Subject: Small air press for bench work

We supply tools to small workshops that rivet, stake, punch and press in small parts. Much of this is still done with hand levers, which tires people and gives uneven results. We want a benchtop pneumatic punch press. We expect to sell 3,000 a year and need to buy it at about 180 US dollars. Our customers add their own tools and tool guards.

Shop air is 0.4 to 0.7 MPa. At 0.7 MPa we need at least 1,400 N at the tool, and the press must still run at 0.4. Compressors are small: 30 full strokes a minute may take 150 litres of free air a minute at most. The stroke must be at least 65 mm and adjustable down to 30. The space between table and tool holder, with the tool raised, must adjust from 90 to 150 mm. Flat parts 150 mm wide must be punched at their middle.

On the bench it may take 230 mm across and 280 mm front to back, cables aside, and stand 650 mm high at its tallest. One person carries it, so 16 kg is the limit. The benches have M8 threads on a rectangle of 130 mm across by 165 mm deep. Punches have 16 mm shanks, and dies are held by T-nuts for a 12 mm slot. Air hoses take 7.2 mm coupling plugs. Power is 110 V, 50/60 Hz, from earthed NEMA 5-15 sockets.

Operators hold the work with both hands, so a foot must start the stroke. The foot control needs a line of at least 1.5 m to the press and must survive an 80 kg person standing on it. We also want an on/off control and a light at the press.

The maker is a general machine builder with cutting, forming, welding and moulding shops. Foundries, forges, extruders, platers and dealers in standard pneumatic and electrical parts are close by.

## Design

**Turning shop air into push**

1. **Bore 63, rod 20.** The working area is π/4 × (63² − 20²) = 2,803 mm². At 0.7 MPa that is 1,962 N with the ram stalled, which becomes the load case for the frame. With 80% delivered, the tool gets 1,570 N. A 50 bore would deliver only 924 N. An 80 bore would take 147 litres a minute even at the least stroke of 65, which leaves almost nothing for ports and hoses.

2. **A rod out of both ends of the cylinder.** The upper rod carries a screwed stop that lands on the top cap, so the stroke is set from 25 to 75 mm away from the work. A single-rod cylinder would be lower and push 11% harder, but its stop would have to stand beside the tool. The height limit allows the second rod. On each downstroke the stop closes on the top cap with up to 1,962 N, so a steel cover, 50 mm across, stands over it on the cap. It comes off for setting the stroke; uncouple the air first.

3. **Air in both directions.** At rest, air holds the ram up. Air cushions slow only the last 10 mm or so at each end, so on a shortened stroke a urethane buffer 6 mm thick takes the landing.

**Reaching the middle of a 150 mm part**

4. **One column, 115 mm behind the ram.** Two columns would avoid most of the bending, but they need two sockets and two bores in line and a second clamp, which works against the price, and they close the table at both sides. A one-piece C-frame would still need a slide to change the opening.

5. **Column of 30 mm, C45.** The moment is 1,962 N × 115 mm = 226 N·m, which gives 85 MPa. Stiffness decides the size: with the head at its highest, 203 mm of free column bends by about 0.3°. A 25 mm column would double that.

6. **A foot clamped against rocking.** The column slides into a 40 mm deep socket. A side screw enters a seat and stops it turning or lifting. Two M8 set screws from behind clamp it against the socket's front. At 10 N·m they push with 2 × 6.25 kN × cos 45° = 8.8 kN. Pressing asks for about 226 N·m / 30 mm = 7.5 kN. That margin is thin and has to be tested.

**Setting the opening**

7. **The head moves and the table stays.** An M10 screw beside the column lifts the cast arm 1.5 mm a turn, over 90 mm. It locks itself, so the head can't drop while it is being set. Two M8 screws then clamp the slit arm to the column. Their grip is estimated at about 4 kN, still to be tested.

8. **A strong top plate.** If the clamp is forgotten, the height screw lifts its plate with 1,962 N. At the plate's screw hole this makes 1,962 × 50 / 176 mm³ = 557 MPa. The 6 mm plate is therefore 42CrMo4, bought hardened and tempered to a yield of 900. The collar's one M5 set screw takes the same force; its hold has to be worked out before release.

9. **Tool holder and guide.** A 16 H7 socket takes the punch, whose end bears on a floor 4.5 mm thick. A 12 mm guide rod, 85 mm behind the ram, keeps the holder from turning.

**Starting by foot**

10. **An electric pedal and a pilot-operated 5/2 valve.** A foot-operated air valve would need hoses to the floor and back, to be filled at every stroke. A thin cable carries 0.05 A instead. The valve works from 0.15 MPa, so 0.4 is enough. It is screwed to the top cap through an elbow, so of the two chambers only the lower one needs a hose.

11. **Air unit and switch box ride on the arm.** The filter-regulator and lubricator hang on the left and the switch box stands on the right. This keeps the bench clear and the width at 200 mm.

**Making 3,000 a year**

- Base and arm: sand-cast grey iron, then milled. The base has 2° of draft and six pockets underneath to save mass.
- End caps: die-cast A380 with 3 mm walls. Both are alike, so one tool makes 6,000 a year, which serves the price.
- Barrel: drawn aluminium tube, honed and anodised.
- Column, rods and guide rod: turned C45, ground and hard chromed.
- Piston and cushion sleeves: turned aluminium, with rim and bore cut in one chucking.
- Tie rods: drawn wire with rolled threads. Their sleeve nuts are cold-formed.
- Plates and brackets: laser-cut, and bent once where needed.
- Stop's cover: steel tube with a laser-cut foot and lid, welded and painted.
- Switch box and pedal: injection-moulded flame-retardant ABS, mostly with 2 mm walls and 1° of draft.
- Buffer: moulded urethane.

Bought: valve with coil and plug, air unit, fittings, hoses, seals, bushes, handwheel, switches, lamp, fuse, cables and fasteners. Making any of these would work against the price.

**Putting it together**

1. Slide the column into the base and turn it until the side screw enters its seat. Tighten the set screws, then the side screw, all to 10 N·m.
2. Slide on the arm. Fit the height screw, collar, top plate and handwheel.
3. Join both rods through the piston and cushion sleeves, to 25 N·m.
4. Close the caps on the barrel and tighten the tie rods to 6 N·m. Screw the valve to the top cap.
5. Screw the cylinder to the arm, to 12 N·m. Add stop and lock nut, then the stop's cover. Its two screws enter the tie rods' nuts and get only 3 N·m, so that these don't turn. Add guide and tool holder.
6. Hang the air unit and push in the hoses.
7. Wire the switch box on its bracket at the bench, close it and screw it to the arm.
8. Wire the coil's plug and the pedal. Test for leaks, force and earth.

**Against the brief**

- Force: 1,570 N expected against 1,400; to be tested. At 0.4 MPa the press still runs: the valve needs 0.15, and the ram has 0.4 × 2,803 = 1,121 N before losses.
- Air: met. 2 × 2,803 mm² × 75 mm × 8 bar absolute is 3.4 litres a stroke, or 101 a minute against 150, plus a little for ports and hoses.
- 30 strokes a minute: to be tested. At 200 mm/s the ram moves for 0.75 s of each 2 s.
- Stroke: met, 75 mm against 65, adjustable down to 25 against 30.
- Opening: met, 78 to 168 mm against 90 to 150.
- Work width: met. The column's socket stands 85 mm behind the ram; 75 is needed.
- Bench space: met, 200 × 245 mm against 230 × 280, and 604 high against 650 with the head up, to the top of the stop's cover.
- Mass: 14.1 kg estimated against 16, without the cover that is missing under the arm; to be weighed with it.
- Bench bolts (9 mm holes, 130 × 165), punch shank (16 H7), air plug (7.2 mm) and mains plug (NEMA 5-15P): met. T-nuts: met, as DIN 508's 18 × 7 mm head fits the slot's 20 × 8, but the slot is only 16 mm deep, so long bolts must not bottom in it.
- Foot control: 1.7 m of cable against 1.5, met. Standing on it: about 20 MPa estimated against 24 allowed; to be tested. It has no hood against an accidental tread yet, and must get one.
- On/off control and light: met, two buttons and a neon lamp.
- Price: not costed, so the 180 US dollars isn't shown; quotes for 3,000 a year are needed. The single column, the like caps and the standard air and electrical parts serve it.

Weak spots, all open until changed or agreed with the buyer:

- A guard under the arm: missed. On each return the guide plate closes to 7.5 mm or less under the arm, with up to 1,962 N. The user's guard covers only the tool, so before release the press needs a cover of its own over this place too. It must fold as the ram rises, to leave the 90 mm opening free. How it folds into so small a gap and passes the air unit has to be worked out, and the model doesn't have it. Like the stop's cover, it adds to the price.
- The ram rises when the press is switched off or power fails, and may sink without air. A prop on the table would have to suit every opening and tool, so the ram is held from above. Before reaching in, switch off and let the air lift the ram. Put the M6 × 35 screw that comes in the box through the lid of the stop's cover, turn it into the rod's end until its head is down, and then uncouple the air. Screw and cover bear the ram's full 1,962 N, in case the air is still on: the 6 mm lid is stressed most, with about 140 MPa estimated against the 235 at which its steel yields. The model has the thread and the hole for this screw, but not the screw, which has to be added.
- The head tilts under full load, so close-fitting punches need a guided die set. The buyer has yet to be asked if that suits; if not, the column must be thicker.
- With both clamp screws slack, a sideways shove can bend the height screw, as the stop pin has 1 mm of play in the column's keyway. A closer keyway must take the shove. A dry column may stick, so it must be kept oiled, and the clamp's grip must be tested on the oiled column.
- The caps are thick where port and hub meet and may be porous there, so each is leak-tested.
- The switch box must come off the arm to be opened.

design.py (build123d, millimetres) builds the pieces and their assembly, and ends with product, the parts list, where each made piece names the folder of its shop programs. Its other words: bodies: what moves as one, the first standing still; joins: how the copies of a body hold; joints: a tree, each at 0 in the pose drawn; after: joints that move first; holds_by: the pair that keeps a setting, or hand, or load; stops: copies that meet at the end of a range; couples: gears, screws, belts and cables; followers: pushed along until they touch; springs: their two ends; order: each copy with the way it comes from, and how far; show: about six seconds of the product at work; comes_out: pulls right out; yearly: how many are made in a year; spec: the ratings, loads, sizes and flows of such a product; drives: what moves each axis; tools: tool points with their payload; harnesses: wires and cables with their ends, holds and runs, cut to length; fills: oil, gas, sand, potting or vacuum in a vessel, not drawn. Part 1 of 5:

FILE: design.py
"""Benchtop pneumatic punch press, 200 kgf: bore 63, stroke 75, of which 50 is adjustable."""
import math

from build123d import *


# The ram's axis is x = y = 0; the column stands behind it. Threads are (major diameter, pitch).
M3, M4, M5, M6, M8, M10 = (3, 0.5), (4, 0.7), (5, 0.8), (6, 1), (8, 1.25), (10, 1.5)
G18, G14, G38 = (9.73, 0.907), (13.16, 1.337), (16.66, 1.337)  # ISO 228 ports; R tapers are drawn parallel too
M3_HOLE, M4_HOLE, M5_HOLE, M6_HOLE, M8_HOLE = 3.4, 4.5, 5.5, 6.6, 9  # ISO 273 clearance holes
TAPPING_PILOT, TAPPING_HOLE = 2.4, 3.2  # for tapping screws 2.9
PLAY = 0.04  # comes off the shaft of a sliding fit
GRIP = 0.045  # goes onto the shaft of a press fit
RING_GROOVE_W, RING_GROOVE_DEPTH = 2, 1.2  # for O-rings of 1.5 cord
EDGE_BREAK, CHAMFER, END_CHAMFER = 0.3, 0.5, 1  # on small edges, on handled edges, and on the ends of bars and threads
LEAD = 0.8  # length of a lead-in

# Base
FLANGE_W, FLANGE_L, FLANGE_H, FLANGE_Y = 150, 186, 12, -4
TABLE_W, TABLE_L, TABLE_Z, TABLE_Y = 134, 168, 32, -5
BENCH_HOLE_D, BENCH_HOLE_PITCH, SCALLOP_R = 9, (130, 165), 16
CAST_DRAFT, CAST_WALL, CAST_FILLET, CAST_ROUND = 2, 9, 3, 2
FLANGE_R, FLANGE_EDGE = 5, 1.5
RIB_W, RIB_PITCH, SLOT_RIB_W, POCKET_R = 8, 44, 36, 5
SLOT_W, SLOT_LIP, SLOT_HEAD_W, SLOT_HEAD_H = 12, 8, 20, 8  # DIN 650 T-slot 12, with a low lip
LOBE_D, LOBE_Z, LOBE_FILLET = 66, 30, 2.5
BOSS_D, BOSS_FOOT_D, BOSS_Z, BOSS_EDGE = 57, 59.5, 46, 0.8
LOCK_SCREW_Z, LOCK_SCREW_L = 22, 35
SET_SCREW_Z, SET_SCREW_L, SET_SCREW_ANGLE = 37, 12, 45  # two from behind clamp the column to the socket's front, so that it can't rock
SET_SCREW_WAYS = [Vector(0, 1).rotate(Axis.Z, side * SET_SCREW_ANGLE) for side in (-1, 1)]
SOCKET_Z, KNOCK_OUT_D = 6, 20

# Column and height adjuster
COLUMN_D, COLUMN_Y, COLUMN_TOP = 30, 115, 296
COLUMN_L = COLUMN_TOP - SOCKET_Z
COLUMN_PLAY = 0.02  # 30 H7/g6 in base and arm: it slides and turns by hand until it is clamped
COLUMN_R = (COLUMN_D - COLUMN_PLAY) / 2
LOCK_SEAT_D, LOCK_SEAT_X = 8.5, 9  # the lock screw's end enters the column, which then can't lift or turn
TOP_PLATE_W, TOP_PLATE_T = 36, 6
TOP_SCREW_XS, TOP_SCREW_DEPTH, LIFT_BUSH_D = (-8, 4), 12, 12  # in line, so that only one hole lies in the plate's root
LIFT_X, LIFT_Y, LIFT_SCREW_Z = -54, COLUMN_Y, 175  # leaves 25 for fingers between handwheel and guide rod
LIFT_THREAD_L, LIFT_RELIEF, LIFT_SCREW_L, LIFT_JOURNAL_D = 107, 3, 150, 10  # the journal begins inside the collar, on which the arm stops
LIFT_UP, LIFT_DOWN = 45, 45
LIFT_REACH = math.hypot(LIFT_X, LIFT_Y - COLUMN_Y)
LIFT_ANGLE = math.degrees(math.atan2(LIFT_Y - COLUMN_Y, LIFT_X))
THRUST_T, END_PLAY, COLLAR_D, COLLAR_H = 2, 0.1, 20, 10
WHEEL_D, WHEEL_RIM, WHEEL_RIM_Z, WHEEL_HUB_D, WHEEL_HUB_H = 60, 11, 27, 20, 22
WHEEL_PIN_D, WHEEL_PIN_Z, WHEEL_ANGLE = 3, 9, 180
WHEEL_Z = COLUMN_TOP + TOP_PLATE_T + THRUST_T + END_PLAY
HANDLE_R, HANDLE_Z = (WHEEL_D - WHEEL_RIM) / 2, WHEEL_RIM_Z + WHEEL_RIM / 2 + 1
HANDLE_STUD_L, HANDLE_TAP_L = 8, 9.5

# Arm
ARM_W, ARM_T, ARM_TOP, ARM_FRONT, ARM_REAR = 96, 29, 239, -52, 100
ARM_BOSS_D, ARM_BOSS_H, ARM_BOSS_FRONT, ARM_EDGE, ARM_EDGE_END = 58, 6, 96.5, 0.4, 110
LUG_W, LUG_END, ARM_R = 52, 146, 2
LUG_ROOT, LUG_FILLET = 116, 22  # the right jaw bends along a wide root
JAW_RELIEF_W, JAW_RELIEF_Y = 15, 90  # a slot frees the left jaw from the ear, so that it shuts on the column with little force
ARM_PAD_H, ARM_PAD_FRONT, ARM_PAD_R = 11.5, 95.5, 12  # lengthens the column's bore and deepens the clamp
ARM_EAR, ARM_EAR_ROOT, ARM_EAR_R = 10, 83, 8  # round the height screw
RECESS_W, RECESS_R = 36, 7.5  # of the two recesses in the arm
PORT_RECESS_YS, PORT_RECESS_DEPTH = (37.5, 60), 7  # on top: room for a spanner round the lower port's fitting
GUIDE_RECESS_YS, GUIDE_RECESS_DEPTH = (-21, ARM_BOSS_FRONT), 5  # underneath: clears guide plate and washer wherever the ram nut is set
STOP_PIN_D, STOP_PIN_L, STOP_PIN_IN, STOP_PIN_Z = 5, 14, 3, 4.5  # it lands on the end of the column's keyway
KEYWAY_W, KEYWAY_DEPTH, KEYWAY_END = 6, 3.5, ARM_TOP + STOP_PIN_Z - STOP_PIN_D / 2 - LIFT_DOWN - SOCKET_Z
CLAMP_Y, CLAMP_DEPTHS, CLAMP_SCREW_L, SLIT_W = 136, (13, 27), 45, 2
CLAMP_SLACK = (9, 0)  # how far the upper and the lower screw are backed off; both are tightened to 8 N m for pressing
MOUNT_SEAT, MOUNT_HEAD_D = 19, 14  # the cylinder screws' heads lie below the arm's top
RIVET_DEPTH, BRACKET_SCREW_DEPTH = 7, 10
PLATE_W, PLATE_H, PLATE_T, PLATE_R = 56, 24, 0.5, 0.5
RIVET_PITCH, RIVET_D, RIVET_HOLE = 49, 2, 2.2

# Cylinder
BORE, STROKE, ADJUST, ROD_D = 63, 75, 50, 20
RAM_UP = 45  # the stroke that the stop is set to
BARREL_D, BARREL_L = 68, 98
BARREL_LEAD_L, BARREL_LEAD_ANGLE = 2, 20  # its mouths are wider than the piston's seal
CAP_W, CAP_H, CAP_R, CAP_BOSS_D, CAP_BOSS_H = 75, 24, 4, 38, 12.5
SPIGOT_D, SPIGOT_H, SPIGOT_GROOVE_D, SPIGOT_GROOVE_Z = BORE - 0.06, 5.5, BORE - 2 * RING_GROOVE_DEPTH, 3.3  # its ring lies past the lead-in
CAP_DISH_D, CAP_DISH_DEPTH, CAP_THROAT_D = 54, 0.8, ROD_D + 1  # the dish lets air under the piston
CAP_DRAFT, CAP_CORE_DRAFT, CAP_WALL, CAP_CORE_R = 1, 2, 3, 1.5
CAP_POCKET_DEPTH, CAP_POST_D, CAP_HUB_D = 19.5, 18, 39.5
PORT_BOSS_W, NEEDLE_BOSS_W, CAP_TROUGH_D, CAP_TROUGH_Z, CAP_FILLET = 22, 11, 37.5, 22.5, 0.8
PORT_X, PORT_Z, PORT_DEPTH, PORT_RUN_OUT = 0.8 - CAP_W / 2, 12, 12.5, 5.5
PORT_SEAT_D, PORT_WAY_D, PORT_WAY_Z, PORT_WAY_L = 23, 10, 13.5, 25
# The cushion needle lies in the side next to the port's; its depths count from that side.
NEEDLE_Y, NEEDLE_Z, NEEDLE_SINK, NEEDLE_OUT, NEEDLE_IN = -CAP_W / 2, 18.5, 3.2, 1.2, 0.8  # travel from its setting
NEEDLE_BORE, NEEDLE_BORE_L, NEEDLE_TAP_L = 7, 9.7, 17.2
NEEDLE_SEAT, NEEDLE_SEAT_D, NEEDLE_WAY_L = 20, 2.5, 24.5
NEEDLE_HEAD_L, NEEDLE_RING_Z, NEEDLE_RING_ROOT, NEEDLE_THREAD, NEEDLE_SLOT = 5, 3, 4.6, (7, 12), (1, 1.2)
NEEDLE_STEM_D, NEEDLE_TIP_D, NEEDLE_CONE, NEEDLE_KEEPER_T, NEEDLE_LEAD = 3, 1, 60, 0.4, 1
BLEED_D, BLEED_Y = 2, NEEDLE_Y + 17  # from the trapped air to the needle
ROD_SEAL_D, ROD_SEAL_H, ROD_SEAL_Z, ROD_SEAL_ROOM = 28, 5, -11, 5.5
ROD_SEAL_LIP_D, WIPER_H = 22, 1.2  # the cap's lip backs the seal's heel, and only the wiper passes it
ROD_BUSH_D, ROD_BUSH_L, ROD_BUSH_Z = 26, 12, -4
CUSHION_D, CUSHION_L, CUSHION_ROOM_D, CUSHION_NOSE, CUSHION_NOSE_L = 24, 14, 28, 1, 3
CUSHION_SEAL_D, CUSHION_SEAL_H, CUSHION_SEAL_Z, CUSHION_SEAL_ROOM = 33, 4, 22, 4.2
TIE_PITCH, TIE_D, TIE_END, TIE_HOLE = 56.5, 7.14, 12, 8.5  # wire of 9/32 inch, the blank of a rolled M8
TIE_FOOT_THREAD, TIE_TOP_THREAD = 8.5, 11  # the short one leaves room in its nut for a cylinder screw
SLEEVE_NUT_D, SLEEVE_NUT_L, SLEEVE_NUT_HOLE = 13, 20, 13.5  # flush with the cap, so that a cylinder screw draws its nut onto the arm
SLEEVE_NUT_KEY, SLEEVE_NUT_KEY_L = 8.1, 3  # socket for an ISO 2936 key 8
PISTON_D, PISTON_H = BORE - 0.6, BARREL_L - 2 * SPIGOT_H - STROKE
PISTON_HOLE, PISTON_GROOVE_W, PISTON_SEAL_Z, PISTON_SEAL_ROOT = 14, 4.15, 3.7, 57.8
WEAR_GROOVE_W, WEAR_RING_Z, WEAR_RING_ROOT, WEAR_RING_H, WEAR_RING_GAP = 3.15, 8.9, 60, 3, 1.5
ROD_JOINT, ROD_JOINT_L, ROD_JOINT_RELIEF, ROD_JOINT_DEPTH = (12, 1.25), 17, 2.5, 25
ROD_SEAT_D, ROD_PILOT_L, ROD_REGISTER_L = PISTON_HOLE - 0.02, 6, 7  # the piston's seat runs on into the upper rod and centres it
ROD_KEY, ROD_KEY_L, ROD_KEY_PILOT, ROD_KEY_PILOT_L = 6.1, 6, 6.3, 8  # socket for an ISO 2936 key 6, which tightens the joint
RAM_THREAD, RAM_THREAD_L, RAM_RELIEF, RAM_SHOULDER = (16, 1.5), 32, 2.5, 173
ROD_LEAD, ROD_LEAD_L = 0.7, 2  # takes the rod through its seal
ROD_FLATS, ROD_FLATS_L, ROD_FLATS_R, ROD_FLATS_ANGLE = 17, 5, 5, 30
STOP_THREAD, STOP_RELIEF, STOP_SHOULDER, ROD_TOP = (14, 1.5), 3, 428, 498
STOP_D, STOP_L, BUFFER_H = 34, 45.5, 6
STOP_HEAD_D, STOP_HEX, STOP_HEX_H = 30, 27, 12
BUFFER_SPIGOT_D, BUFFER_SPIGOT_H, BUFFER_BORE, BUFFER_GRIP = 28, 4, ROD_D + 1, 0.5
LOCK_NUT_GAP, LOCK_NUT_ANGLE, STOP_ANGLE, RAM_NUT_ANGLE = 7, 42, 20, 20
LABEL_H, LABEL_ARC, LABEL_ANGLE, LABEL_Z = 43, 48, 250, 290
BARREL_Z = ARM_TOP + CAP_H
CYLINDER_TOP = BARREL_Z + BARREL_L + CAP_H
TIE_L = CYLINDER_TOP - ARM_TOP - 2 * TIE_END
PISTON_Z = BARREL_Z + SPIGOT_H + STROKE - RAM_UP
UPPER_ROD_Z = PISTON_Z + PISTON_H + CUSHION_L
SEAT_START, SEAT_END = PISTON_Z - CUSHION_L - RAM_SHOULDER, UPPER_ROD_Z + ROD_PILOT_L - RAM_SHOULDER  # of piston and sleeves, on the lower rod
LOWER_ROD_END, UPPER_ROD_PLAIN, UPPER_ROD_L = SEAT_END + ROD_JOINT_L, STOP_SHOULDER - UPPER_ROD_Z, ROD_TOP - UPPER_ROD_Z
STOP_Z = CYLINDER_TOP + CAP_BOSS_H + BUFFER_H
STOP_BORE, STOP_BORE_L = ROD_D + 0.5, STOP_SHOULDER - STOP_Z + RAM_UP - STROKE + ADJUST
LOCK_NUT_Z = STOP_Z + STOP_L + STOP_HEX_H + LOCK_NUT_GAP
HOOD_D, HOOD_WALL, HOOD_FOOT, HOOD_LID_T, HOOD_GAP, HOOD_SCREW_L = 50, 1.5, (74, 5), 6, 10, 16  # the cover over the stop
HOOD_H = ROD_TOP + RAM_UP + HOOD_GAP + HOOD_LID_T - CYLINDER_TOP
HOLD_TAP_L = 14  # an M6x35 through the cover's lid holds the ram up by this thread in the rod's end

# Tool holder and guide
HOLDER_D, HOLDER_Z, HOLDER_ANGLE, TOOL_SCREW_Z, TOOL_SCREW_X = 30, 110, 20, 125, 29
HOLDER_THREAD_L, HOLDER_RUN_OUT = 19, 3
TOOL_D, TOOL_DEPTH, DRIFT_D = 16, 22, 6  # 16 H7 punch socket, and a hole for driving a punch out
GUIDE_PLATE_W, GUIDE_PLATE_T, GUIDE_PLATE_R = 25, 4, 2
GUIDE_PLATE_FRONT, GUIDE_PLATE_REAR, RAM_HOLE = -16, 95, 16.5
GUIDE_D, GUIDE_Y, GUIDE_L, GUIDE_STUD_L = 12, 85, 110, 22
GUIDE_BUSH_D, GUIDE_BUSH_L, GUIDE_RELIEF = 16, 20, 2.5
RAM_NUT_H, WASHER_T, SPRING_WASHER_T = 8, 1.6, 2
GUIDE_PLATE_Z = RAM_SHOULDER - RAM_RELIEF - RAM_NUT_H - GUIDE_PLATE_T
HOLDER_L = GUIDE_PLATE_Z - HOLDER_Z

# 5/2 valve, a stock unit of the 4V210-08 type: its own z runs rearward from port P, its y points up.
# Pilot air shifts the spool from 0.15 MPa; a spring of 16 to 25 N returns it, with or without air.
VALVE_W, VALVE_H, VALVE_L, VALVE_X, VALVE_Z = 22, 32, 57, -59, 337
VALVE_FACE, VALVE_SEAT_D = 18, {G18: 17, G14: 20}  # the ports' raised seats
GALLERY_PITCH, GALLERY_D, GALLERY_W, GALLERY_SHIFT, GALLERY_LEAD, VALVE_LEAD = 9, 11, 4, 1, 0.4, 0.6
VALVE_PORTS = ((G18, -1), (G14, 1), (G14, -1), (G14, 1), (G18, -1))  # R, A, P, B, S, and the side that each opens to
VALVE_THREAD_L, WINDOW_L, VALVE_EDGE = {G18: 8.5, G14: 12.5}, 8, 0.5  # ISO 1179 port depths
SPOOL_D, SPOOL_NECK, SPOOL_STROKE = 8, 4.5, 5
# Each inner seal moves between a land and the middle of a gallery. The open ways shut 1 before the others open.
SPOOL_RINGS = (-26, -18, -5, 0, 13, 21)
SPOOL_RING_D, SPOOL_RING_W, SPOOL_COLLAR_D, SPOOL_COLLAR_W = 8.4, 1.2, 7, 2.4
SPRING_POCKET_D, SPOOL_POCKET, COVER_POCKET, COVER_T = 6.6, 1.5, 12, 14
VALVE_SCREWS, VALVE_SCREW_DEPTH, VALVE_SCREW_SEAT, VALVE_SCREW_SINK = ((7, 11), (-7, -11)), 7, 6, 4.5
PILOT_SCREWS = [(-x, y) for x, y in VALVE_SCREWS]
PILOT_H, PILOT_L, PILOT_EDGE = 30, 23.5, 1
GASKET_T, GASKET_SHEET, GASKET_HOLE = 0.5, 0.6, SPOOL_D + 1  # squeezed and free
PILOT_BORE, PILOT_PISTON_H, PILOT_STEM_D, PILOT_RING_ROOT, PILOT_RING_W, PILOT_DISH = 18, 5, 6, 16.2, 1.3, (13, 0.5)
PILOT_DEPTH = PILOT_PISTON_H + SPOOL_STROKE + 0.5  # the spool lands on the cover before the piston can strike the gasket
PILOT_WAY_D, PILOT_CROSS_Z, PILOT_RETURN_X, PILOT_PLUG_L, PILOT_PLUG_DEPTH = 1.8, 13, 3.3, 3, 3.8
PILOT_SEAT_D, PILOT_SEAT_H, PILOT_SEAT_Z, NOZZLE_D, VENT_D, VENT_SEAT_H = 1.6, 2, 17, 1, 1.2, 0.2
FEED_R, FEED_ANGLE, FEED_D, FEED_OVERRUN = 12, 40, 1.8, 0.5  # the pilot's feed slants in from the body's end, past the exhaust port
FEED_X, FEED_Y = FEED_R * math.sin(math.radians(FEED_ANGLE)), -FEED_R * math.cos(math.radians(FEED_ANGLE))
FEED_MOUTH, FEED_END = Vector(FEED_X, FEED_Y, -VALVE_L / 2), Vector(FEED_X, -5, 0)
FEED_WAY, FEED_L = (FEED_END - FEED_MOUTH).normalized(), (FEED_END - FEED_MOUTH).length
LINK_WAY, LINK_D, LINK_L = Vector(1, 1, 0).normalized(), 1.5, 5  # a link joins it to port P
PLUG_WASHER = (3, 5.2, 0.5)
AIR_GROOVE_W, AIR_GROOVE_DEPTH = 1.5, 1.2  # under the gaskets
SPOOL_END = VALVE_L / 2 + GASKET_T - SPOOL_STROKE
OVERRIDE_Z, OVERRIDE_HEAD_D, OVERRIDE_HEAD_H = 16, 9, 3
OVERRIDE_TRAVEL, OVERRIDE_SINK, OVERRIDE_POCKET_D, OVERRIDE_SPRING_L = 2, 1, 6, 5.5
OVERRIDE_D, OVERRIDE_RING_DROP, KEEPER_X, KEEPER_DROP, KEEPER_D, KEEPER_L = 4, 11.2, 2, 8.7, 1.5, 10
OVERRIDE_L, OVERRIDE_HOLE_L, OVERRIDE_ROOT, OVERRIDE_RING_W = 12.5, 17.5, 2.3, 1.4
LIFTER_TIP_D, LIFTER_L, LIFTER_CONE_L = 1.2, 2.7, 1.7
VALVE_Y = GALLERY_PITCH

# Solenoid and its plug
COIL_DROP, COIL_H, COIL_L, COIL_GAP, COIL_NUT_TAP_L = 4, 26, 30, 1, 5.5
COIL_TOP, PILOT_CROSS_L = COIL_H - VALVE_W / 2, (PILOT_H + NOZZLE_D) / 2 - COIL_DROP
COIL_RELIEF_W, COIL_RELIEF = 7.2, 2.6  # clears the heads of the core plate's screws
CORE_D, CORE_NUT_THREAD, CORE_FLANGE, CORE_RING_SEAT, PLUNGER_ROOM_D = 9, (8, 0.75), (12.3, 1), (12.4, 0.8), 9.5
CORE_BORE, CORE_TUBE_L, CORE_NUT_L, SHADING_RING = 7.2, 20, 5, (4.4, 5.4, 1)  # the ring splits the pole
PLUNGER_D, PLUNGER_L, PLUNGER_FLANGE, PLUNGER_STROKE, PLUNGER_SEAL = 7, 20, (8.6, 0.8), 0.6, (2.4, 2)
CORE_FACE = PILOT_SEAT_Z - PILOT_L + PLUNGER_L + PLUNGER_STROKE
YOKE_W, YOKE_T, BOBBIN_D, BOBBIN_L, BOBBIN_WALL = 16, 1.5, 17.4, 21, 0.7
BLADE_W, BLADE_T, BLADE_OUT, BLADE_ROOT = 6.3, 0.8, 11, 8.2  # industrial form B
EARTH_BLADE_ROOT = COIL_TOP - BOBBIN_D / 2 - YOKE_T
BLADES = (Pos(-5.5, 3), Pos(5.5, 3), Pos(0, -7) * Rot(0, 0, 90))  # live, neutral and earth
PLUG_W, PLUG_L, PLUG_H, PLUG_Z = 21, 28, 25, 16.5
PLUG_WALL, PLUG_GASKET_T, PLUG_SCREW_SINK = 1.3, 1.5, 2
PLUG_RIB, PLUG_RIB_ZS = (0.8, 14, 0.8), (8, 10, 12)
GLAND_Y, GLAND_Z, GLAND_D, GLAND_L = 11, 20, 14.5, 20
GLAND_BORE, GLAND_THROAT, GLAND_SEAL_L, GLAND_NUT_IN, GLAND_GRIP_IN = 11, 8, 5, 7, 8  # the cores fan out in the throat
INSERT_H, CONTACT_SIZE, CONTACT_Z = 14.5, (3.6, 7.5, 11.5), 3
CONTACT_BORE, CONTACT_BORE_L = 2.4, 4.5

# Air unit, fittings and hoses
AIR_X, AIR_Z, LUBRICATOR_Y, FILTER_Y = -72, 205, 11.5, 58.5
AIR_HEAD_W, AIR_HEAD_L, AIR_HEAD_TOP, AIR_RING_D, AIR_RING_Z = 38, 40, 14, 37, -18
BOWL_D, BOWL_NECK_D, BOWL_TOP, BOWL_BOTTOM = 32, 33, -9, -62
DRAIN_SEAL_T, DRAIN_SEAL_SHEET = 1.2, 1.5  # squeezed and free
ELEMENT_H, OIL_RISER_X, OIL_TOP, FILLER_Y, FILLER_H = 19, 5, 30, -6, 8.5
DOME_Y, DOME_D, DOME_H, DOME_SINK, DRIP_SCREW_Z = 9, 14, 24, 4, 17
BOWL_RING_Z, BOWL_RING_ROOT = -16, 30.6
BONNET_THREAD, BONNET_TOP, DIAPHRAGM_Z, SPRING_PLATE_Z, SPRING_NUT_Z = (30, 1.5), 40, 10, 12.5, 30
GAUGE_Z, GAUGE_L, DIAL_Z, GLASS_T, PICKUP_TOP = 1, 23, 19, 1.5, -4
AIR_PORT_L, GAUGE_PORT_L, GAUGE_STUD_L, SILENCER_STUD_L, BONNET_SHOULDER, PANEL_NUT_H = 11, 9, 7, 5.5, 24, 5
NIPPLE_HEX_H = FILTER_Y - LUBRICATOR_Y - AIR_HEAD_L
BRACKET_T, BRACKET_R = 3, 3
AIR_BRACKET_W, AIR_BRACKET_L, AIR_BRACKET_H, BONNET_HOLE = 42, 44, 19, 30.5
AIR_BRACKET_REACH, AIR_BRACKET_Z = -AIR_X - ARM_W / 2, AIR_Z + AIR_HEAD_TOP
AIR_SCREW_PITCH, AIR_SCREW_Z = 30, 232
TUBE_D, TUBE_BORE, TUBE_IN = 8, 5, 15
RETURN_SWIVEL = 30  # the return hose drops close behind the cylinder, away from the handwheel
ELBOW_H, ELBOW_LEG, STRAIGHT_H = 17, 19.5, 12
TAPER_IN = 8.5  # an R1/4 taper of ISO 7-1, two turns past hand-tight
INLET_ELBOW_D, INLET_ELBOW_H, INLET_ELBOW_LEG = 17, 16, 14
PORT_STUD_L, PORT_COLLAR, PORT_NUT_H, PORT_RING_SEAT, PORT_ELBOW_RISE = 9, (22, 2.5), 7, (20.3, 1.15), 65  # ISO 1179
ELBOW_NECK_D, ELBOW_UNDERCUT, ELBOW_WASHER_T, ELBOW_RING_SEAT = 14.8, 1.5, 3, (19.4, 2.1)  # ISO 1179-3 adjustable stud
ELBOW_REACH, ELBOW_FOOT = PORT_X - VALVE_X, 11.5
VALVE_GAP = CYLINDER_TOP - PORT_Z - ELBOW_FOOT - VALVE_Z - VALVE_FACE
VALVE_NIPPLE_L = VALVE_GAP + 2 * TAPER_IN

# Switch box: its own x runs across, y up and z from its back toward the operator
BOX_W, BOX_H, BOX_DEPTH, BOX_R = 55, 75, 26, 1.5
LID_RIM, LID_LEDGE, LID_DEPTH, LID_FACE = 10, 1.5, 18, (33, 57)
BOX_AT, BOX_ANGLE = (44, 81.5, 288.5), 30
WALL, DRAFT, LID_EDGE = 2, 1, 1.2
LID_WALL, HOLE_FLOOR = 2.5, 1.5
WALL_FILLET, ROOT_FILLET, LIP_FILLET = 1, 0.6, 0.4  # between walls, under bosses, and under lips and beads
BUTTON_W, BUTTON_H, BUTTON_R, BUTTON_YS = 25.5, 14.5, 0.8, (0, -17.5)
BUTTON_TRAVEL, BUTTON_GAP, LAMP_Y, LAMP_HOLE = 3, 0.3, 22, 10
LID_SCREW_PITCH, LID_SCREW_Z, LID_BOSS_D, LID_PILOT_L = (42, 62), 24, 6, 12.5
BOX_BOSS_D, BOSS_H, EAR_T, EARTH_HOLE = 6, 8, 3.5, 10
WELL_W, WELL_R, WELL_SHIFT, PILLAR_W, PILLAR_R = 8, 1.5, 0.6, 8.7, 2.3
TONGUE, TONGUE_PLAY = (0.8, 48, 1.5), 0.1
BOX_SCREWS = ((9, 30), (-9, -29.5))
EARTH_STUDS = [(-x, y) for x, y in reversed(BOX_SCREWS)]  # one for the mains cord's earth core, one for the coil's
M4_NUT_H, EARTH_LUG_T, EARTH_WASHER_T, EARTH_LUG_ANGLE = 3.2, 0.8, 0.5, 30
SWITCH_Y, SWITCH_SCREW_PITCH, SWITCH_H = sum(BUTTON_YS) / 2, 34, 22
SWITCH_BASE, SWITCH_TOWER = (23, 30, 12.5), (10.5, 26)
POLE_PITCH, POLE_L, POLE_Z, ENTRY_PITCH = 17, 20, 9.5, 4  # each clamp of the switch takes a wire at either side of its screw
ENTRY_D, ENTRY_L, CLAMP_HEAD_D, CLAMP_HEAD_H = 3, 6, 5, 1.5  # screw clamps for ferrules of DIN 46228-4, 6 long
TERMINAL_AT, TERMINAL_SIZE, TERMINAL_X, TERMINAL_Z = (-8.5, 16), (7, 17, 8), -6.5, 4  # its screw, and its way from there
LAMP_L, LAMP_LEAD_PITCH = 14, 4
FUSE_AT, FUSE_HOLE, FUSE_NOTCH = (11, 16), 12.5, 17  # a panel holder in the back, so the box stays shut for a new fuse
FUSE_THREAD, FUSE_THREAD_L, FUSE_NUT_H, FUSE_CAP_THREAD, FUSE_CAP_IN, FUSE_FLANGE_T = (12, 1), 8, 3, (9, 1), 5, 2.5
FUSE_D, FUSE_L = 5, 20  # IEC 60127
FUSE_BODY_D, FUSE_BODY_L, SIDE_TAG, SIDE_TAG_X, SIDE_TAG_Z = 8.5, 22, (1.2, 2.8, 7), -4.5, 12  # the side tag passes the nut
SOLDER_TAG, TAG_EYE = (2.8, 0.5, 4), 2.5
BOX_BOSSES = ((SWITCH_SCREW_PITCH / 2, SWITCH_Y), (-SWITCH_SCREW_PITCH / 2, SWITCH_Y), TERMINAL_AT)
GROMMET_X, GROMMET_FLANGE = 7, (13, 1.2)
GROMMET_D, GROMMET_FLATS, GROMMET_WAIST_L, GROMMET_L = 11, 10, WALL + 0.2, 6
WEDGE_TOOTH_L, WEDGE_BITE = 2, 0.1  # the tooth sinks in by this share of the cable
BOX_BRACKET_W, BOX_BRACKET_NECK, BOX_BRACKET_FOOT, BOX_BRACKET_SHOULDER, BOX_BRACKET_R = 45, 34, 21, 13, 2
FOOT_SCREWS, FOOT_SCREW_BACK = (-15, 3), 15

# Pedal: its own origin is the middle of its sole
PAD_SIZE, PAD_R, PAD_T = (62, 75), 4, 1
PEDAL_AT, PEDAL_ANGLE = (148.5, -64, PAD_T), -4
PEDAL_W, PEDAL_L, PEDAL_R, PEDAL_FLOOR = 72, 85, 5, 2.5
TRAY_W, TRAY_L, TRAY_H, TRAY_R = 66, 76, 20, 3
PEDAL_SWING = 5
TREAD_FRONT_Z, TREAD_TOP, TREAD_RIDGE_Y, TREAD_RIDGE_R = 15, 27.5, 11, 30
TREAD_EDGE, SKIRT_FRONT_Z, SKIRT_REAR_Z = 2.5, 3.5, 12.5
TREAD_RIBS, TREAD_RIB_PITCH, TREAD_RIB_R, TREAD_RIB_H = 13, 4.8, 1.2, 0.6
FRONT_RIB_Y, FRONT_RIB_L, REAR_RIB_Y, REAR_RIB_L = -30.5, 42, 16, 25  # from the ridge
TOE_W, TOE_PITCH = 4, 48
PIVOT_Y, PIVOT_Z, PIVOT_D, PIVOT_SINK, PIVOT_HEAD_R = -30, 9, 4, 0.8, 0.8
PIVOT_L, PIVOT_HEAD_D, PIVOT_HEAD_H, PIVOT_HOLE, PIVOT_SEAT_D = PEDAL_W + 1.5, 5.5, 1.2, 4.2, 6.5
CLIP_GROOVE_D, CLIP_GROOVE_W, CLIP_GROOVE_Z = 3.2, 0.7, PIVOT_SINK - PEDAL_W - 0.35  # DIN 6799
PEDAL_SPRING_AT, PEDAL_SWITCH_AT, SPRING_PEG_D, SPRING_PEG_BORE, SPRING_PEG_H = (-17, 18), (10, 14), 7, 4.6, 4
PEDAL_BOSS_Z, PEDAL_SWITCH_PITCH, PEDAL_SWITCH_W, PEDAL_SWITCH_H, PUSHER_H = 8, 27, 7, 10, 2.5
PEDAL_TAG_XS, PEDAL_TAG_Z = (8, 0), 2  # common and normally open
CORD_D, CORD_Z = 5.5, 5.75
CORD_CLAMP_Y, CORD_CLAMP_W, CORD_CLAMP_PITCH, CORD_TOOTH, PEDAL_BOSS_D = 29, 7, 14, (4.5, 1.5, 1), 6.5
PEDAL_BOSSES = [(x + side * pitch / 2, y) for (x, y), pitch in ((PEDAL_SWITCH_AT, PEDAL_SWITCH_PITCH), ((0, CORD_CLAMP_Y), CORD_CLAMP_PITCH)) for side in (-1, 1)]
CORD_HOLE, CORD_HOLE_Z, CORD_NOTCH_D = 6, 6, 8
CROSS_WALL_YS, PEDAL_RIB_T = (-14, 7), 1.3  # two walls across the tray bear the pressed tread

# Wiring
COIL_AMPS, LAMP_AMPS = 0.05, 0.003
MAINS_AMPS = round(COIL_AMPS + LAMP_AMPS, 3)
MAINS_CORD_D, COIL_CORD_D = 6, 4.5
SHEATH_L = 6  # a cable keeps its sheath so far past the place where it is gripped
CABLE_TIE_Z, CABLE_TIE_W, CABLE_TIE_T, CABLE_TIE_TILT, CABLE_RISE = 354, 2.5, 1, 25, 20  # the coil's cable rises across the tie rod
CABLE_OFFSET, CABLE_WAY = (TIE_D + COIL_CORD_D) / 2, Vector(-1, 0).rotate(Axis.Y, CABLE_RISE)
ELBOW_TIE_AT = (11, 7, 24)  # a second tie, on the leg of port B's elbow
HANK_BEND, HANK_ROW = 3.6, math.sin(math.radians(60)) / 2  # in cable diameters; the loops are no tighter than the cable bears
HANK_LEAD, LOOP_POINTS = 4, 24  # a hank's ends pass their tie straight
TWIST_TIE_W, TWIST_TIE_T, TWIST_D, TWIST_L = 2, 1, 2.4, 5
PEDAL_HANK_AT, PEDAL_LOOPS, PEDAL_HANK_FANS = (114, 44, 53.5), 8, (0.1, 0.6)
HANK_ANGLE, PEDAL_HANK_LEAN, PEDAL_HANK_ROLL = 33, 38, 22
MAINS_HANK_AT, MAINS_LOOPS = (-50, 194, 16.5), 7
MAINS_PLUG_AT, MAINS_PLUG_FACE, MAINS_PLUG_L, MAINS_BOOT_L = (-89, -10), (20, 24), 20, 16

# Coil springs: (wire, outside, active coils, free length)
SPOOL_COIL, PLUNGER_COIL, OVERRIDE_COIL, PEDAL_COIL = (0.8, 6.4, 13, 27), (0.5, 8.4, 2.5, 9), (0.5, 5.6, 3, 9), (1.2, 10.6, 7, 29)
SPOOL_SPRING_L = SPOOL_POCKET + SPOOL_STROKE + COVER_POCKET
PLUNGER_SPRING_L = PILOT_L - CORE_FLANGE[1] - PILOT_SEAT_Z - PLUNGER_FLANGE[1]
PEDAL_SPRING_L = TREAD_TOP - WALL - PEDAL_FLOOR

FOOT = (Align.CENTER, Align.CENTER, Align.MIN)
RIGHT, LEFT, BACK, FRONT, UP, DOWN = (1, 0, 0), (-1, 0, 0), (0, 1, 0), (0, -1, 0), (0, 0, 1), (0, 0, -1)


# Features that many pieces share. Those that return nothing act on the part that is being built.
def toward(origin, way, x_way=None):
    """A place whose z points along way."""
    return Plane(origin, x_dir=x_way, z_dir=way).location


def outline(plane, *points):
    with BuildSketch(plane) as sketch:
        with BuildLine():
            Polyline(*points, close=True)
        make_face()
    return sketch.sketch


def turned(*points, mode=Mode.ADD):
    """Revolves a half section of (radius, z) about z."""
    revolve(outline(Plane.XZ, *points), Axis.Z, mode=mode)


def boss(d, origin, way, length, mode=Mode.ADD):
    with Locations(toward(origin, way)):
        Cylinder(d / 2, length, align=FOOT, mode=mode)


def drill(d, origin, way, depth):
    boss(d, origin, way, depth, Mode.SUBTRACT)


def pointed_drill(d, origin, way, depth):
    """A hole that ends in a twist drill's point of 118 degrees."""
    drill(d, origin, way, depth)
    with Locations(toward(origin, way) * Pos(0, 0, depth)):
        Cone(d / 2, 0, d / 2 / math.tan(math.radians(59)), align=FOOT, mode=Mode.SUBTRACT)


def drafted_boss(d, origin, way, length, mode=Mode.ADD):
    with Locations(toward(origin, way)):
        Cone(d / 2, d / 2 - length * math.tan(math.radians(DRAFT)), length, align=FOOT, mode=mode)


def cored_hole(d, origin, way, depth):
    """A blind hole of a moulding, left by a drafted pin with a rounded tip."""
    with BuildPart() as pin:
        drafted_boss(d, (0, 0, 0), UP, depth)
        fillet(pin.edges().sort_by(Axis.Z)[-1], ROOT_FILLET)
    return toward(origin, way) * pin.part


def lead_in(d, origin, way, depth):
    """A 30 degree mouth that takes a seal or a bush into a bore."""
    with Locations(toward(origin, way)):
        Cone(d / 2 + depth * math.tan(math.radians(30)), d / 2, depth, align=FOOT, mode=Mode.SUBTRACT)


def tap_drill(thread):
    """Stock drills go in tenths up to 13, and in halves above."""
    core = thread[0] - thread[1]
    return round(core, 1) if core < 13 else math.floor(2 * core) / 2


def relief_d(thread):
    """The neck in which an outside thread runs out."""
    return round(thread[0] - 1.5 * thread[1], 1)


def tap(thread, origin, way, depth, run_out=None):
    """A thread at its major diameter, and the tap drill's hole beyond it."""
    d, pitch = thread
    drill(tap_drill(thread), origin, way, depth + (3 * pitch if run_out is None else run_out))
    drill(d, origin, way, depth)


def block(size, origin, mode=Mode.ADD):
    with Locations(origin):
        Box(*size, align=FOOT, mode=mode)


def groove(inner_d, outer_d, z, width):
    """A ring groove about z, with its middle at z."""
    low, high = z - width / 2, z + width / 2
    turned((inner_d / 2, low), (outer_d / 2, low), (outer_d / 2, high), (inner_d / 2, high), mode=Mode.SUBTRACT)


def rim_at(part, z):
    """The widest round edge at a height."""
    return part.edges().filter_by(GeomType.CIRCLE).filter_by_position(Axis.Z, z - 0.01, z + 0.01).sort_by(SortBy.RADIUS)[-1]


def inside_corners(shape):
    """The sharp, hollow edges of a casting or moulding."""
    normals = {}
    for face in shape.faces():
        for edge in face.edges():
            normals.setdefault(edge, []).append(face.normal_at(edge @ 0.5))
    return ShapeList(edge for edge, ways in normals.items()
                     if ways[0].get_angle(ways[-1]) > 20 and shape.is_inside(edge @ 0.5 + (ways[0] - ways[-1]).normalized() * 0.05))


def hexagon(flats, z, height, chamfered=True):
    with BuildPart() as part:
        with BuildSketch(Plane.XY.offset(z)):
            RegularPolygon(flats / 2, 6, major_radius=False)
        extrude(amount=height)
        if chamfered:
            face, corner, drop = 0.48 * flats, 0.58 * flats, min(0.06 * flats, height / 3)
            turned((0, z), (face, z), (corner, z + drop), (corner, z + height - drop), (face, z + height), (0, z + height), mode=Mode.INTERSECT)
    return part.part

# Base, column, arm and height adjuster
def base_casting():
    with BuildPart() as part:
        with BuildSketch():
            with Locations((0, FLANGE_Y)):
                RectangleRounded(FLANGE_W, FLANGE_L, FLANGE_R)
        extrude(amount=FLANGE_H, taper=CAST_DRAFT)
        fillet(part.faces().sort_by(Axis.Z)[-1].edges(), FLANGE_EDGE)
        with BuildSketch(Plane.XY.offset(FLANGE_H)) as table:
            with Locations((0, TABLE_Y)):
                Rectangle(TABLE_W, TABLE_L)
            with Locations((0, FLANGE_Y)), GridLocations(*BENCH_HOLE_PITCH, 2, 2):
                Circle(SCALLOP_R, mode=Mode.SUBTRACT)
            fillet(table.vertices(), CAST_ROUND)
        extrude(amount=TABLE_Z - FLANGE_H, taper=CAST_DRAFT)
        ledge = part.faces().filter_by(Plane.XY).sort_by(Axis.Z)[1]
        fillet(ledge.inner_wires()[0].edges(), CAST_FILLET)
        with BuildSketch():  # lobe and boss of the column
            with Locations((0, COLUMN_Y - LOBE_D / 2)):
                SlotCenterToCenter(LOBE_D, LOBE_D, rotation=90)
        extrude(amount=LOBE_Z, taper=CAST_DRAFT)
        fillet(part.edges(Select.NEW).filter_by_position(Axis.Z, 1, LOBE_Z - 1), LOBE_FILLET)
        fillet(part.edges().filter_by(Axis.X).filter_by_position(Axis.Z, LOBE_Z - 1, LOBE_Z + 1), CAST_ROUND)
        with Locations((0, COLUMN_Y, LOBE_Z)):
            Cone(BOSS_FOOT_D / 2, BOSS_D / 2, BOSS_Z - LOBE_Z, align=FOOT)
        fillet(part.edges(Select.LAST).sort_by(Axis.Z)[0], CAST_ROUND)
        with BuildSketch() as pockets:  # ribbed underside
            with Locations((0, TABLE_Y - CAST_WALL / 2)):
                Rectangle(TABLE_W - 2 * CAST_WALL, TABLE_L - 3 * CAST_WALL)
            with Locations((0, FLANGE_Y)), GridLocations(*BENCH_HOLE_PITCH, 2, 2):
                Circle(SCALLOP_R + CAST_WALL + 2, mode=Mode.SUBTRACT)
            Rectangle(FLANGE_W, SLOT_RIB_W, mode=Mode.SUBTRACT)
            with GridLocations(RIB_PITCH, 0, 2, 1):
                Rectangle(RIB_W, FLANGE_L, mode=Mode.SUBTRACT)
            fillet(pockets.vertices(), POCKET_R)
        extrude(amount=TABLE_Z - CAST_WALL, taper=CAST_DRAFT, mode=Mode.SUBTRACT)
        fillet(part.edges().filter_by_position(Axis.Z, TABLE_Z - CAST_WALL - 0.01, TABLE_Z - CAST_WALL + 0.01), CAST_FILLET)
    return part.part


def table_top(casting):
    """The table's face, laid down on z = 0."""
    return Pos(0, 0, -TABLE_Z) * casting.faces().filter_by(Plane.XY).sort_by(Axis.Z)[-2]


def table_chamfer(top):
    low, height = TABLE_Z - 2 * CHAMFER, 4 * CHAMFER
    with BuildPart() as part:
        block((FLANGE_W, TABLE_L + 2, height), (0, TABLE_Y, low))
        with BuildSketch(Plane.XY.offset(low)):
            offset(add(top), CHAMFER)
        extrude(amount=height, taper=45, mode=Mode.SUBTRACT)
    return part.part


def make_base():
    """Grey iron, GJL-250."""
    with BuildPart() as part:
        add(base_casting())
        add(table_chamfer(table_top(part.part)), mode=Mode.SUBTRACT)
        with BuildSketch(Plane.YZ.shift_origin((0, 0, TABLE_Z))):  # the T-slot, with its lips chamfered
            Rectangle(SLOT_W, 2 * SLOT_LIP)
            RegularPolygon(SLOT_W / 2 + CHAMFER, 4)
            with Locations((0, -SLOT_LIP - SLOT_HEAD_H / 2)):
                Rectangle(SLOT_HEAD_W, SLOT_HEAD_H)
        extrude(amount=FLANGE_W / 2, both=True, mode=Mode.SUBTRACT)
        with Locations((0, FLANGE_Y, 0)), GridLocations(*BENCH_HOLE_PITCH, 2, 2):
            Hole(BENCH_HOLE_D / 2)
        drill(COLUMN_D, (0, COLUMN_Y, SOCKET_Z), UP, BOSS_Z)  # 30 H7
        chamfer(part.faces().sort_by(Axis.Z)[-1].edges(), BOSS_EDGE)
        drill(KNOCK_OUT_D, (0, COLUMN_Y, 0), UP, SOCKET_Z)  # for driving the column out
        tap(M8, (0, COLUMN_Y, LOCK_SCREW_Z), RIGHT, LOBE_D)
        for way in SET_SCREW_WAYS:
            tap(M8, (0, COLUMN_Y, SET_SCREW_Z), way, LOBE_D)
    return part.part


def make_column():
    with BuildPart() as part:
        Cylinder(COLUMN_R, COLUMN_L, align=FOOT)
        chamfer([rim_at(part, 0), rim_at(part, COLUMN_L)], END_CHAMFER)
        drill(LOCK_SEAT_D, (LOCK_SEAT_X, 0, LOCK_SCREW_Z - SOCKET_Z), RIGHT, COLUMN_D)
        with BuildSketch(Plane((KEYWAY_DEPTH - COLUMN_D / 2, 0, COLUMN_L), x_dir=UP, z_dir=LEFT)):  # on the side that pressing doesn't stress
            SlotOverall(2 * (COLUMN_L - KEYWAY_END), KEYWAY_W)
        extrude(amount=KEYWAY_DEPTH, mode=Mode.SUBTRACT)
        with Locations(Rot(0, 0, LIFT_ANGLE)):
            for x in TOP_SCREW_XS:
                tap(M6, (x, 0, COLUMN_L), DOWN, TOP_SCREW_DEPTH)
    return part.part


def arm_plan():
    side, lug, ear = ARM_W / 2, LUG_W / 2, LIFT_X - ARM_EAR
    with BuildSketch() as plan:
        Polygon((-side, ARM_FRONT), (side, ARM_FRONT), (side, ARM_REAR), (lug, LUG_ROOT), (lug, LUG_END), (-lug, LUG_END),
                (-lug, LIFT_Y + ARM_EAR), (ear, LIFT_Y + ARM_EAR), (ear, LIFT_Y - ARM_EAR), (-side, ARM_EAR_ROOT), align=None)
        fillet([v for v in plan.vertices() if v.X < 0 and ARM_FRONT < v.Y < LUG_END], ARM_EAR_R)
        fillet([v for v in plan.vertices() if v.Y == LUG_ROOT], LUG_FILLET)
        fillet([v for v in plan.vertices() if v.Y in (ARM_FRONT, ARM_REAR, LUG_END)], ARM_R)
    return plan.sketch


def arm_pad_plan():
    with BuildSketch() as plan:
        with Locations((0, (ARM_PAD_FRONT + LUG_END) / 2)):
            Rectangle(LUG_W, LUG_END - ARM_PAD_FRONT)
        fillet(plan.vertices().group_by(Axis.Y)[0], ARM_PAD_R)
        fillet(plan.vertices().group_by(Axis.Y)[-1], ARM_R)
    return plan.sketch


def recess_plan(front, rear):
    with BuildSketch() as plan:
        with Locations((0, (front + rear) / 2)):
            RectangleRounded(RECESS_W, rear - front, RECESS_R)
    return plan.sketch


def make_arm():
    """Its top is z = 0. The casting, of grey iron GJL-250, is milled all round."""
    side, lug, depth = ARM_W / 2, LUG_W / 2, ARM_T + ARM_BOSS_H
    with BuildPart() as part:
        extrude(arm_plan(), amount=-ARM_T)
        chamfer(part.faces().filter_by(Plane.XY).edges(), ARM_EDGE)
        with BuildSketch():  # the chamfers end beside the column
            add(arm_plan())
            Rectangle(2 * ARM_W, 2 * ARM_EDGE_END, mode=Mode.SUBTRACT)
        extrude(amount=-ARM_T)
        with BuildSketch():  # the deeper boss round the column
            with Locations((0, COLUMN_Y + ARM_BOSS_D / 2)):
                SlotCenterToCenter(ARM_BOSS_D, ARM_BOSS_D, rotation=90)
            add(arm_plan(), mode=Mode.INTERSECT)
            Rectangle(ARM_W, 2 * ARM_BOSS_FRONT, mode=Mode.SUBTRACT)  # a flat that the guide plate passes
        extrude(amount=-depth)
        extrude(arm_pad_plan(), amount=ARM_PAD_H)
        chamfer(part.faces().sort_by(Axis.Z)[-1].edges(), ARM_EDGE)
        with BuildSketch():  # the left jaw's relief
            with Locations((-lug - JAW_RELIEF_W / 2, (JAW_RELIEF_Y + LUG_END) / 2)):
                SlotCenterToCenter(LUG_END - JAW_RELIEF_Y, JAW_RELIEF_W, rotation=90)
        extrude(amount=-depth, mode=Mode.SUBTRACT)
        fillet(part.edges().filter_by(Axis.Z).sort_by_distance((-lug - JAW_RELIEF_W, LIFT_Y + ARM_EAR, 0))[0], ARM_EAR_R)
        extrude(recess_plan(*PORT_RECESS_YS), amount=-PORT_RECESS_DEPTH, mode=Mode.SUBTRACT)
        extrude(Pos(0, 0, GUIDE_RECESS_DEPTH - ARM_T) * recess_plan(*GUIDE_RECESS_YS), amount=-depth, mode=Mode.SUBTRACT)
        for y, z, d in ((0, 0, CAP_BOSS_D), (GUIDE_Y, 0, GUIDE_BUSH_D), (COLUMN_Y, ARM_PAD_H, COLUMN_D)):  # all H7, bored in one set-up
            with Locations((0, y, z)):
                CounterSinkHole(d / 2, d / 2 + ARM_EDGE, counter_sink_angle=90)
        with GridLocations(TIE_PITCH, TIE_PITCH, 2, 2):  # ISO 15552 square of bore 63
            Hole(M8_HOLE / 2)
            drill(MOUNT_HEAD_D, (0, 0, -MOUNT_SEAT), DOWN, ARM_T)
        tap(M10, (LIFT_X, LIFT_Y, 0), DOWN, ARM_T)
        drill(STOP_PIN_D, (0, COLUMN_Y, STOP_PIN_Z), LEFT, lug)
        block((SLIT_W, LUG_END - COLUMN_Y, depth + ARM_PAD_H), (0, (LUG_END + COLUMN_Y) / 2, -depth), Mode.SUBTRACT)
        for below in CLAMP_DEPTHS:
            drill(M8_HOLE, (0, CLAMP_Y, -below), RIGHT, lug)
            tap(M8, (0, CLAMP_Y, -below), LEFT, lug + 1)
        with GridLocations(RIVET_PITCH, 0, 2, 1):
            drill(RIVET_D, (0, ARM_FRONT, -ARM_T / 2), BACK, RIVET_DEPTH)
        with GridLocations(0, AIR_SCREW_PITCH, 1, 2):
            tap(M5, (-side, FILTER_Y, AIR_SCREW_Z - ARM_TOP), RIGHT, BRACKET_SCREW_DEPTH)
        with Locations(Pos(*BOX_AT[:2]) * Rot(0, 0, BOX_ANGLE)):
            for x in FOOT_SCREWS:
                tap(M5, (x, FOOT_SCREW_BACK, 0), DOWN, BRACKET_SCREW_DEPTH)
    return part.part


def make_top_plate():
    with BuildPart() as part:
        with BuildSketch():
            with Locations((LIFT_REACH / 2, 0)):
                SlotCenterToCenter(LIFT_REACH, TOP_PLATE_W)
            with Locations((LIFT_REACH, 0)):
                Circle(LIFT_BUSH_D / 2, mode=Mode.SUBTRACT)  # H7
            with Locations(*((x, 0) for x in TOP_SCREW_XS)):
                Circle(M6_HOLE / 2, mode=Mode.SUBTRACT)
        extrude(amount=TOP_PLATE_T)
    return part.part


def make_height_screw():
    with BuildPart() as part:
        boss(M10[0], (0, 0, 0), UP, LIFT_THREAD_L)
        boss(LIFT_JOURNAL_D - 2 * PLAY, (0, 0, 0), UP, LIFT_SCREW_L)
        chamfer(rim_at(part, 0), END_CHAMFER)
        chamfer(rim_at(part, LIFT_SCREW_L), CHAMFER)
        groove(relief_d(M10), M10[0], LIFT_THREAD_L + LIFT_RELIEF / 2, LIFT_RELIEF)
        drill(WHEEL_PIN_D, (0, -LIFT_JOURNAL_D / 2, WHEEL_Z + WHEEL_PIN_Z - LIFT_SCREW_Z), BACK, LIFT_JOURNAL_D)
    return part.part


def make_handwheel():
    hub = WHEEL_HUB_D / 2
    with BuildPart() as part:
        turned((0, 0), (hub, 0), (hub, WHEEL_HUB_H - 5), (HANDLE_R, WHEEL_RIM_Z - 2), (HANDLE_R, WHEEL_RIM_Z + 2), (hub, WHEEL_HUB_H), (0, WHEEL_HUB_H))
        with Locations((0, 0, WHEEL_RIM_Z)):
            Torus(HANDLE_R, WHEEL_RIM / 2, rotation=(0, 0, 90))
        boss(9, (HANDLE_R, 0, WHEEL_RIM_Z), UP, HANDLE_Z - WHEEL_RIM_Z)
        Hole(LIFT_JOURNAL_D / 2)
        drill(WHEEL_PIN_D, (0, -hub, WHEEL_PIN_Z), BACK, WHEEL_HUB_D)
        drill(M5[0], (HANDLE_R, 0, HANDLE_Z), DOWN, HANDLE_TAP_L)
    return part.part


def make_wheel_grip():
    with BuildPart() as part:
        with BuildSketch(Plane.XZ):
            with BuildLine():
                Polyline((0, 32), (0, -HANDLE_STUD_L), (M5[0] / 2, -HANDLE_STUD_L), (M5[0] / 2, 0), (4, 0), (4, 3))
                Spline((4, 3), (3, 8), (6, 22), (4.5, 29), (0, 32), tangents=((-0.4, 1), (-1, 0)))
            make_face()
        revolve(axis=Axis.Z)
    return part.part


def make_set_collar():
    with BuildPart() as part:
        Cylinder(COLLAR_D / 2, COLLAR_H, align=FOOT)
        chamfer(part.edges().filter_by(GeomType.CIRCLE), CHAMFER)
        Hole(LIFT_JOURNAL_D / 2)
        drill(M5[0], (0, 0, COLLAR_H / 2), RIGHT, COLLAR_D)
    return part.part


def make_nameplate():
    with BuildPart() as part:
        with BuildSketch():
            RectangleRounded(PLATE_W, PLATE_H, PLATE_R)
            with GridLocations(RIVET_PITCH, 0, 2, 1):
                Circle(RIVET_HOLE / 2, mode=Mode.SUBTRACT)
        extrude(amount=PLATE_T)
    return part.part


# Cylinder
def cap_boss(width, z):
    """Runs from the cap's -x side to its hub, round a hole at height z."""
    crown = z - width / 2
    foot = width / 2 + (CAP_H - crown) * math.tan(math.radians(CAP_CORE_DRAFT))
    with BuildPart() as part:
        with BuildSketch(Plane.YZ.offset(CAP_WALL / 2 - CAP_W / 2)) as section:
            Polygon((-width / 2, crown), (width / 2, crown), (foot, CAP_H), (-foot, CAP_H), align=None)
            fillet(section.vertices().group_by(Axis.Y)[0], 0.48 * width)
        extrude(amount=CAP_W / 2 - 2 * CAP_WALL)
    return part.part


def cap_shell():
    """The die-cast square of an end cap, cored from its outer face between hub, corner posts, ribs and the bosses of port and needle."""
    with BuildPart() as part:
        with BuildSketch(Plane.XY.offset(CAP_H)):
            RectangleRounded(CAP_W, CAP_W, CAP_R)
        extrude(amount=-CAP_H, taper=CAP_DRAFT)
        chamfer(part.edges().group_by(Axis.Z)[0], CHAMFER)
        with BuildSketch() as pockets:
            Rectangle(CAP_W - 2 * CAP_WALL, CAP_W - 2 * CAP_WALL)
            Circle(CAP_HUB_D / 2, mode=Mode.SUBTRACT)
            with GridLocations(TIE_PITCH + CAP_POST_D, TIE_PITCH + CAP_POST_D, 2, 2):
                RectangleRounded(2 * CAP_POST_D, 2 * CAP_POST_D, CAP_POST_D / 2, mode=Mode.SUBTRACT)
            with PolarLocations(CAP_W / 2, 2, start_angle=-45, angular_range=180):
                Rectangle(CAP_W, CAP_WALL, mode=Mode.SUBTRACT)
            fillet(pockets.vertices().filter_by(lambda v: abs(max(abs(v.X), abs(v.Y)) - TIE_PITCH / 2) > 0.01), CAP_CORE_R)
        extrude(amount=CAP_POCKET_DEPTH, taper=CAP_CORE_DRAFT, mode=Mode.SUBTRACT)
        add([cap_boss(PORT_BOSS_W, PORT_Z), Rot(0, 0, 90) * cap_boss(NEEDLE_BOSS_W, NEEDLE_Z)])
        fillet(inside_corners(part.part), CAP_FILLET)
    return part.part


def cap_trough():
    """A ring cored into the spigot's face."""
    inner, outer, top = CAP_TROUGH_D / 2, CAP_DISH_D / 2 - CAP_DISH_DEPTH, CAP_H + SPIGOT_H + 1
    with BuildPart() as part:
        turned((inner, CAP_TROUGH_Z), (outer - 0.8, CAP_TROUGH_Z), (outer - 0.3, top), (inner - 0.5, top))
        fillet(part.edges().group_by(Axis.Z)[0], CAP_CORE_R)
    return part.part
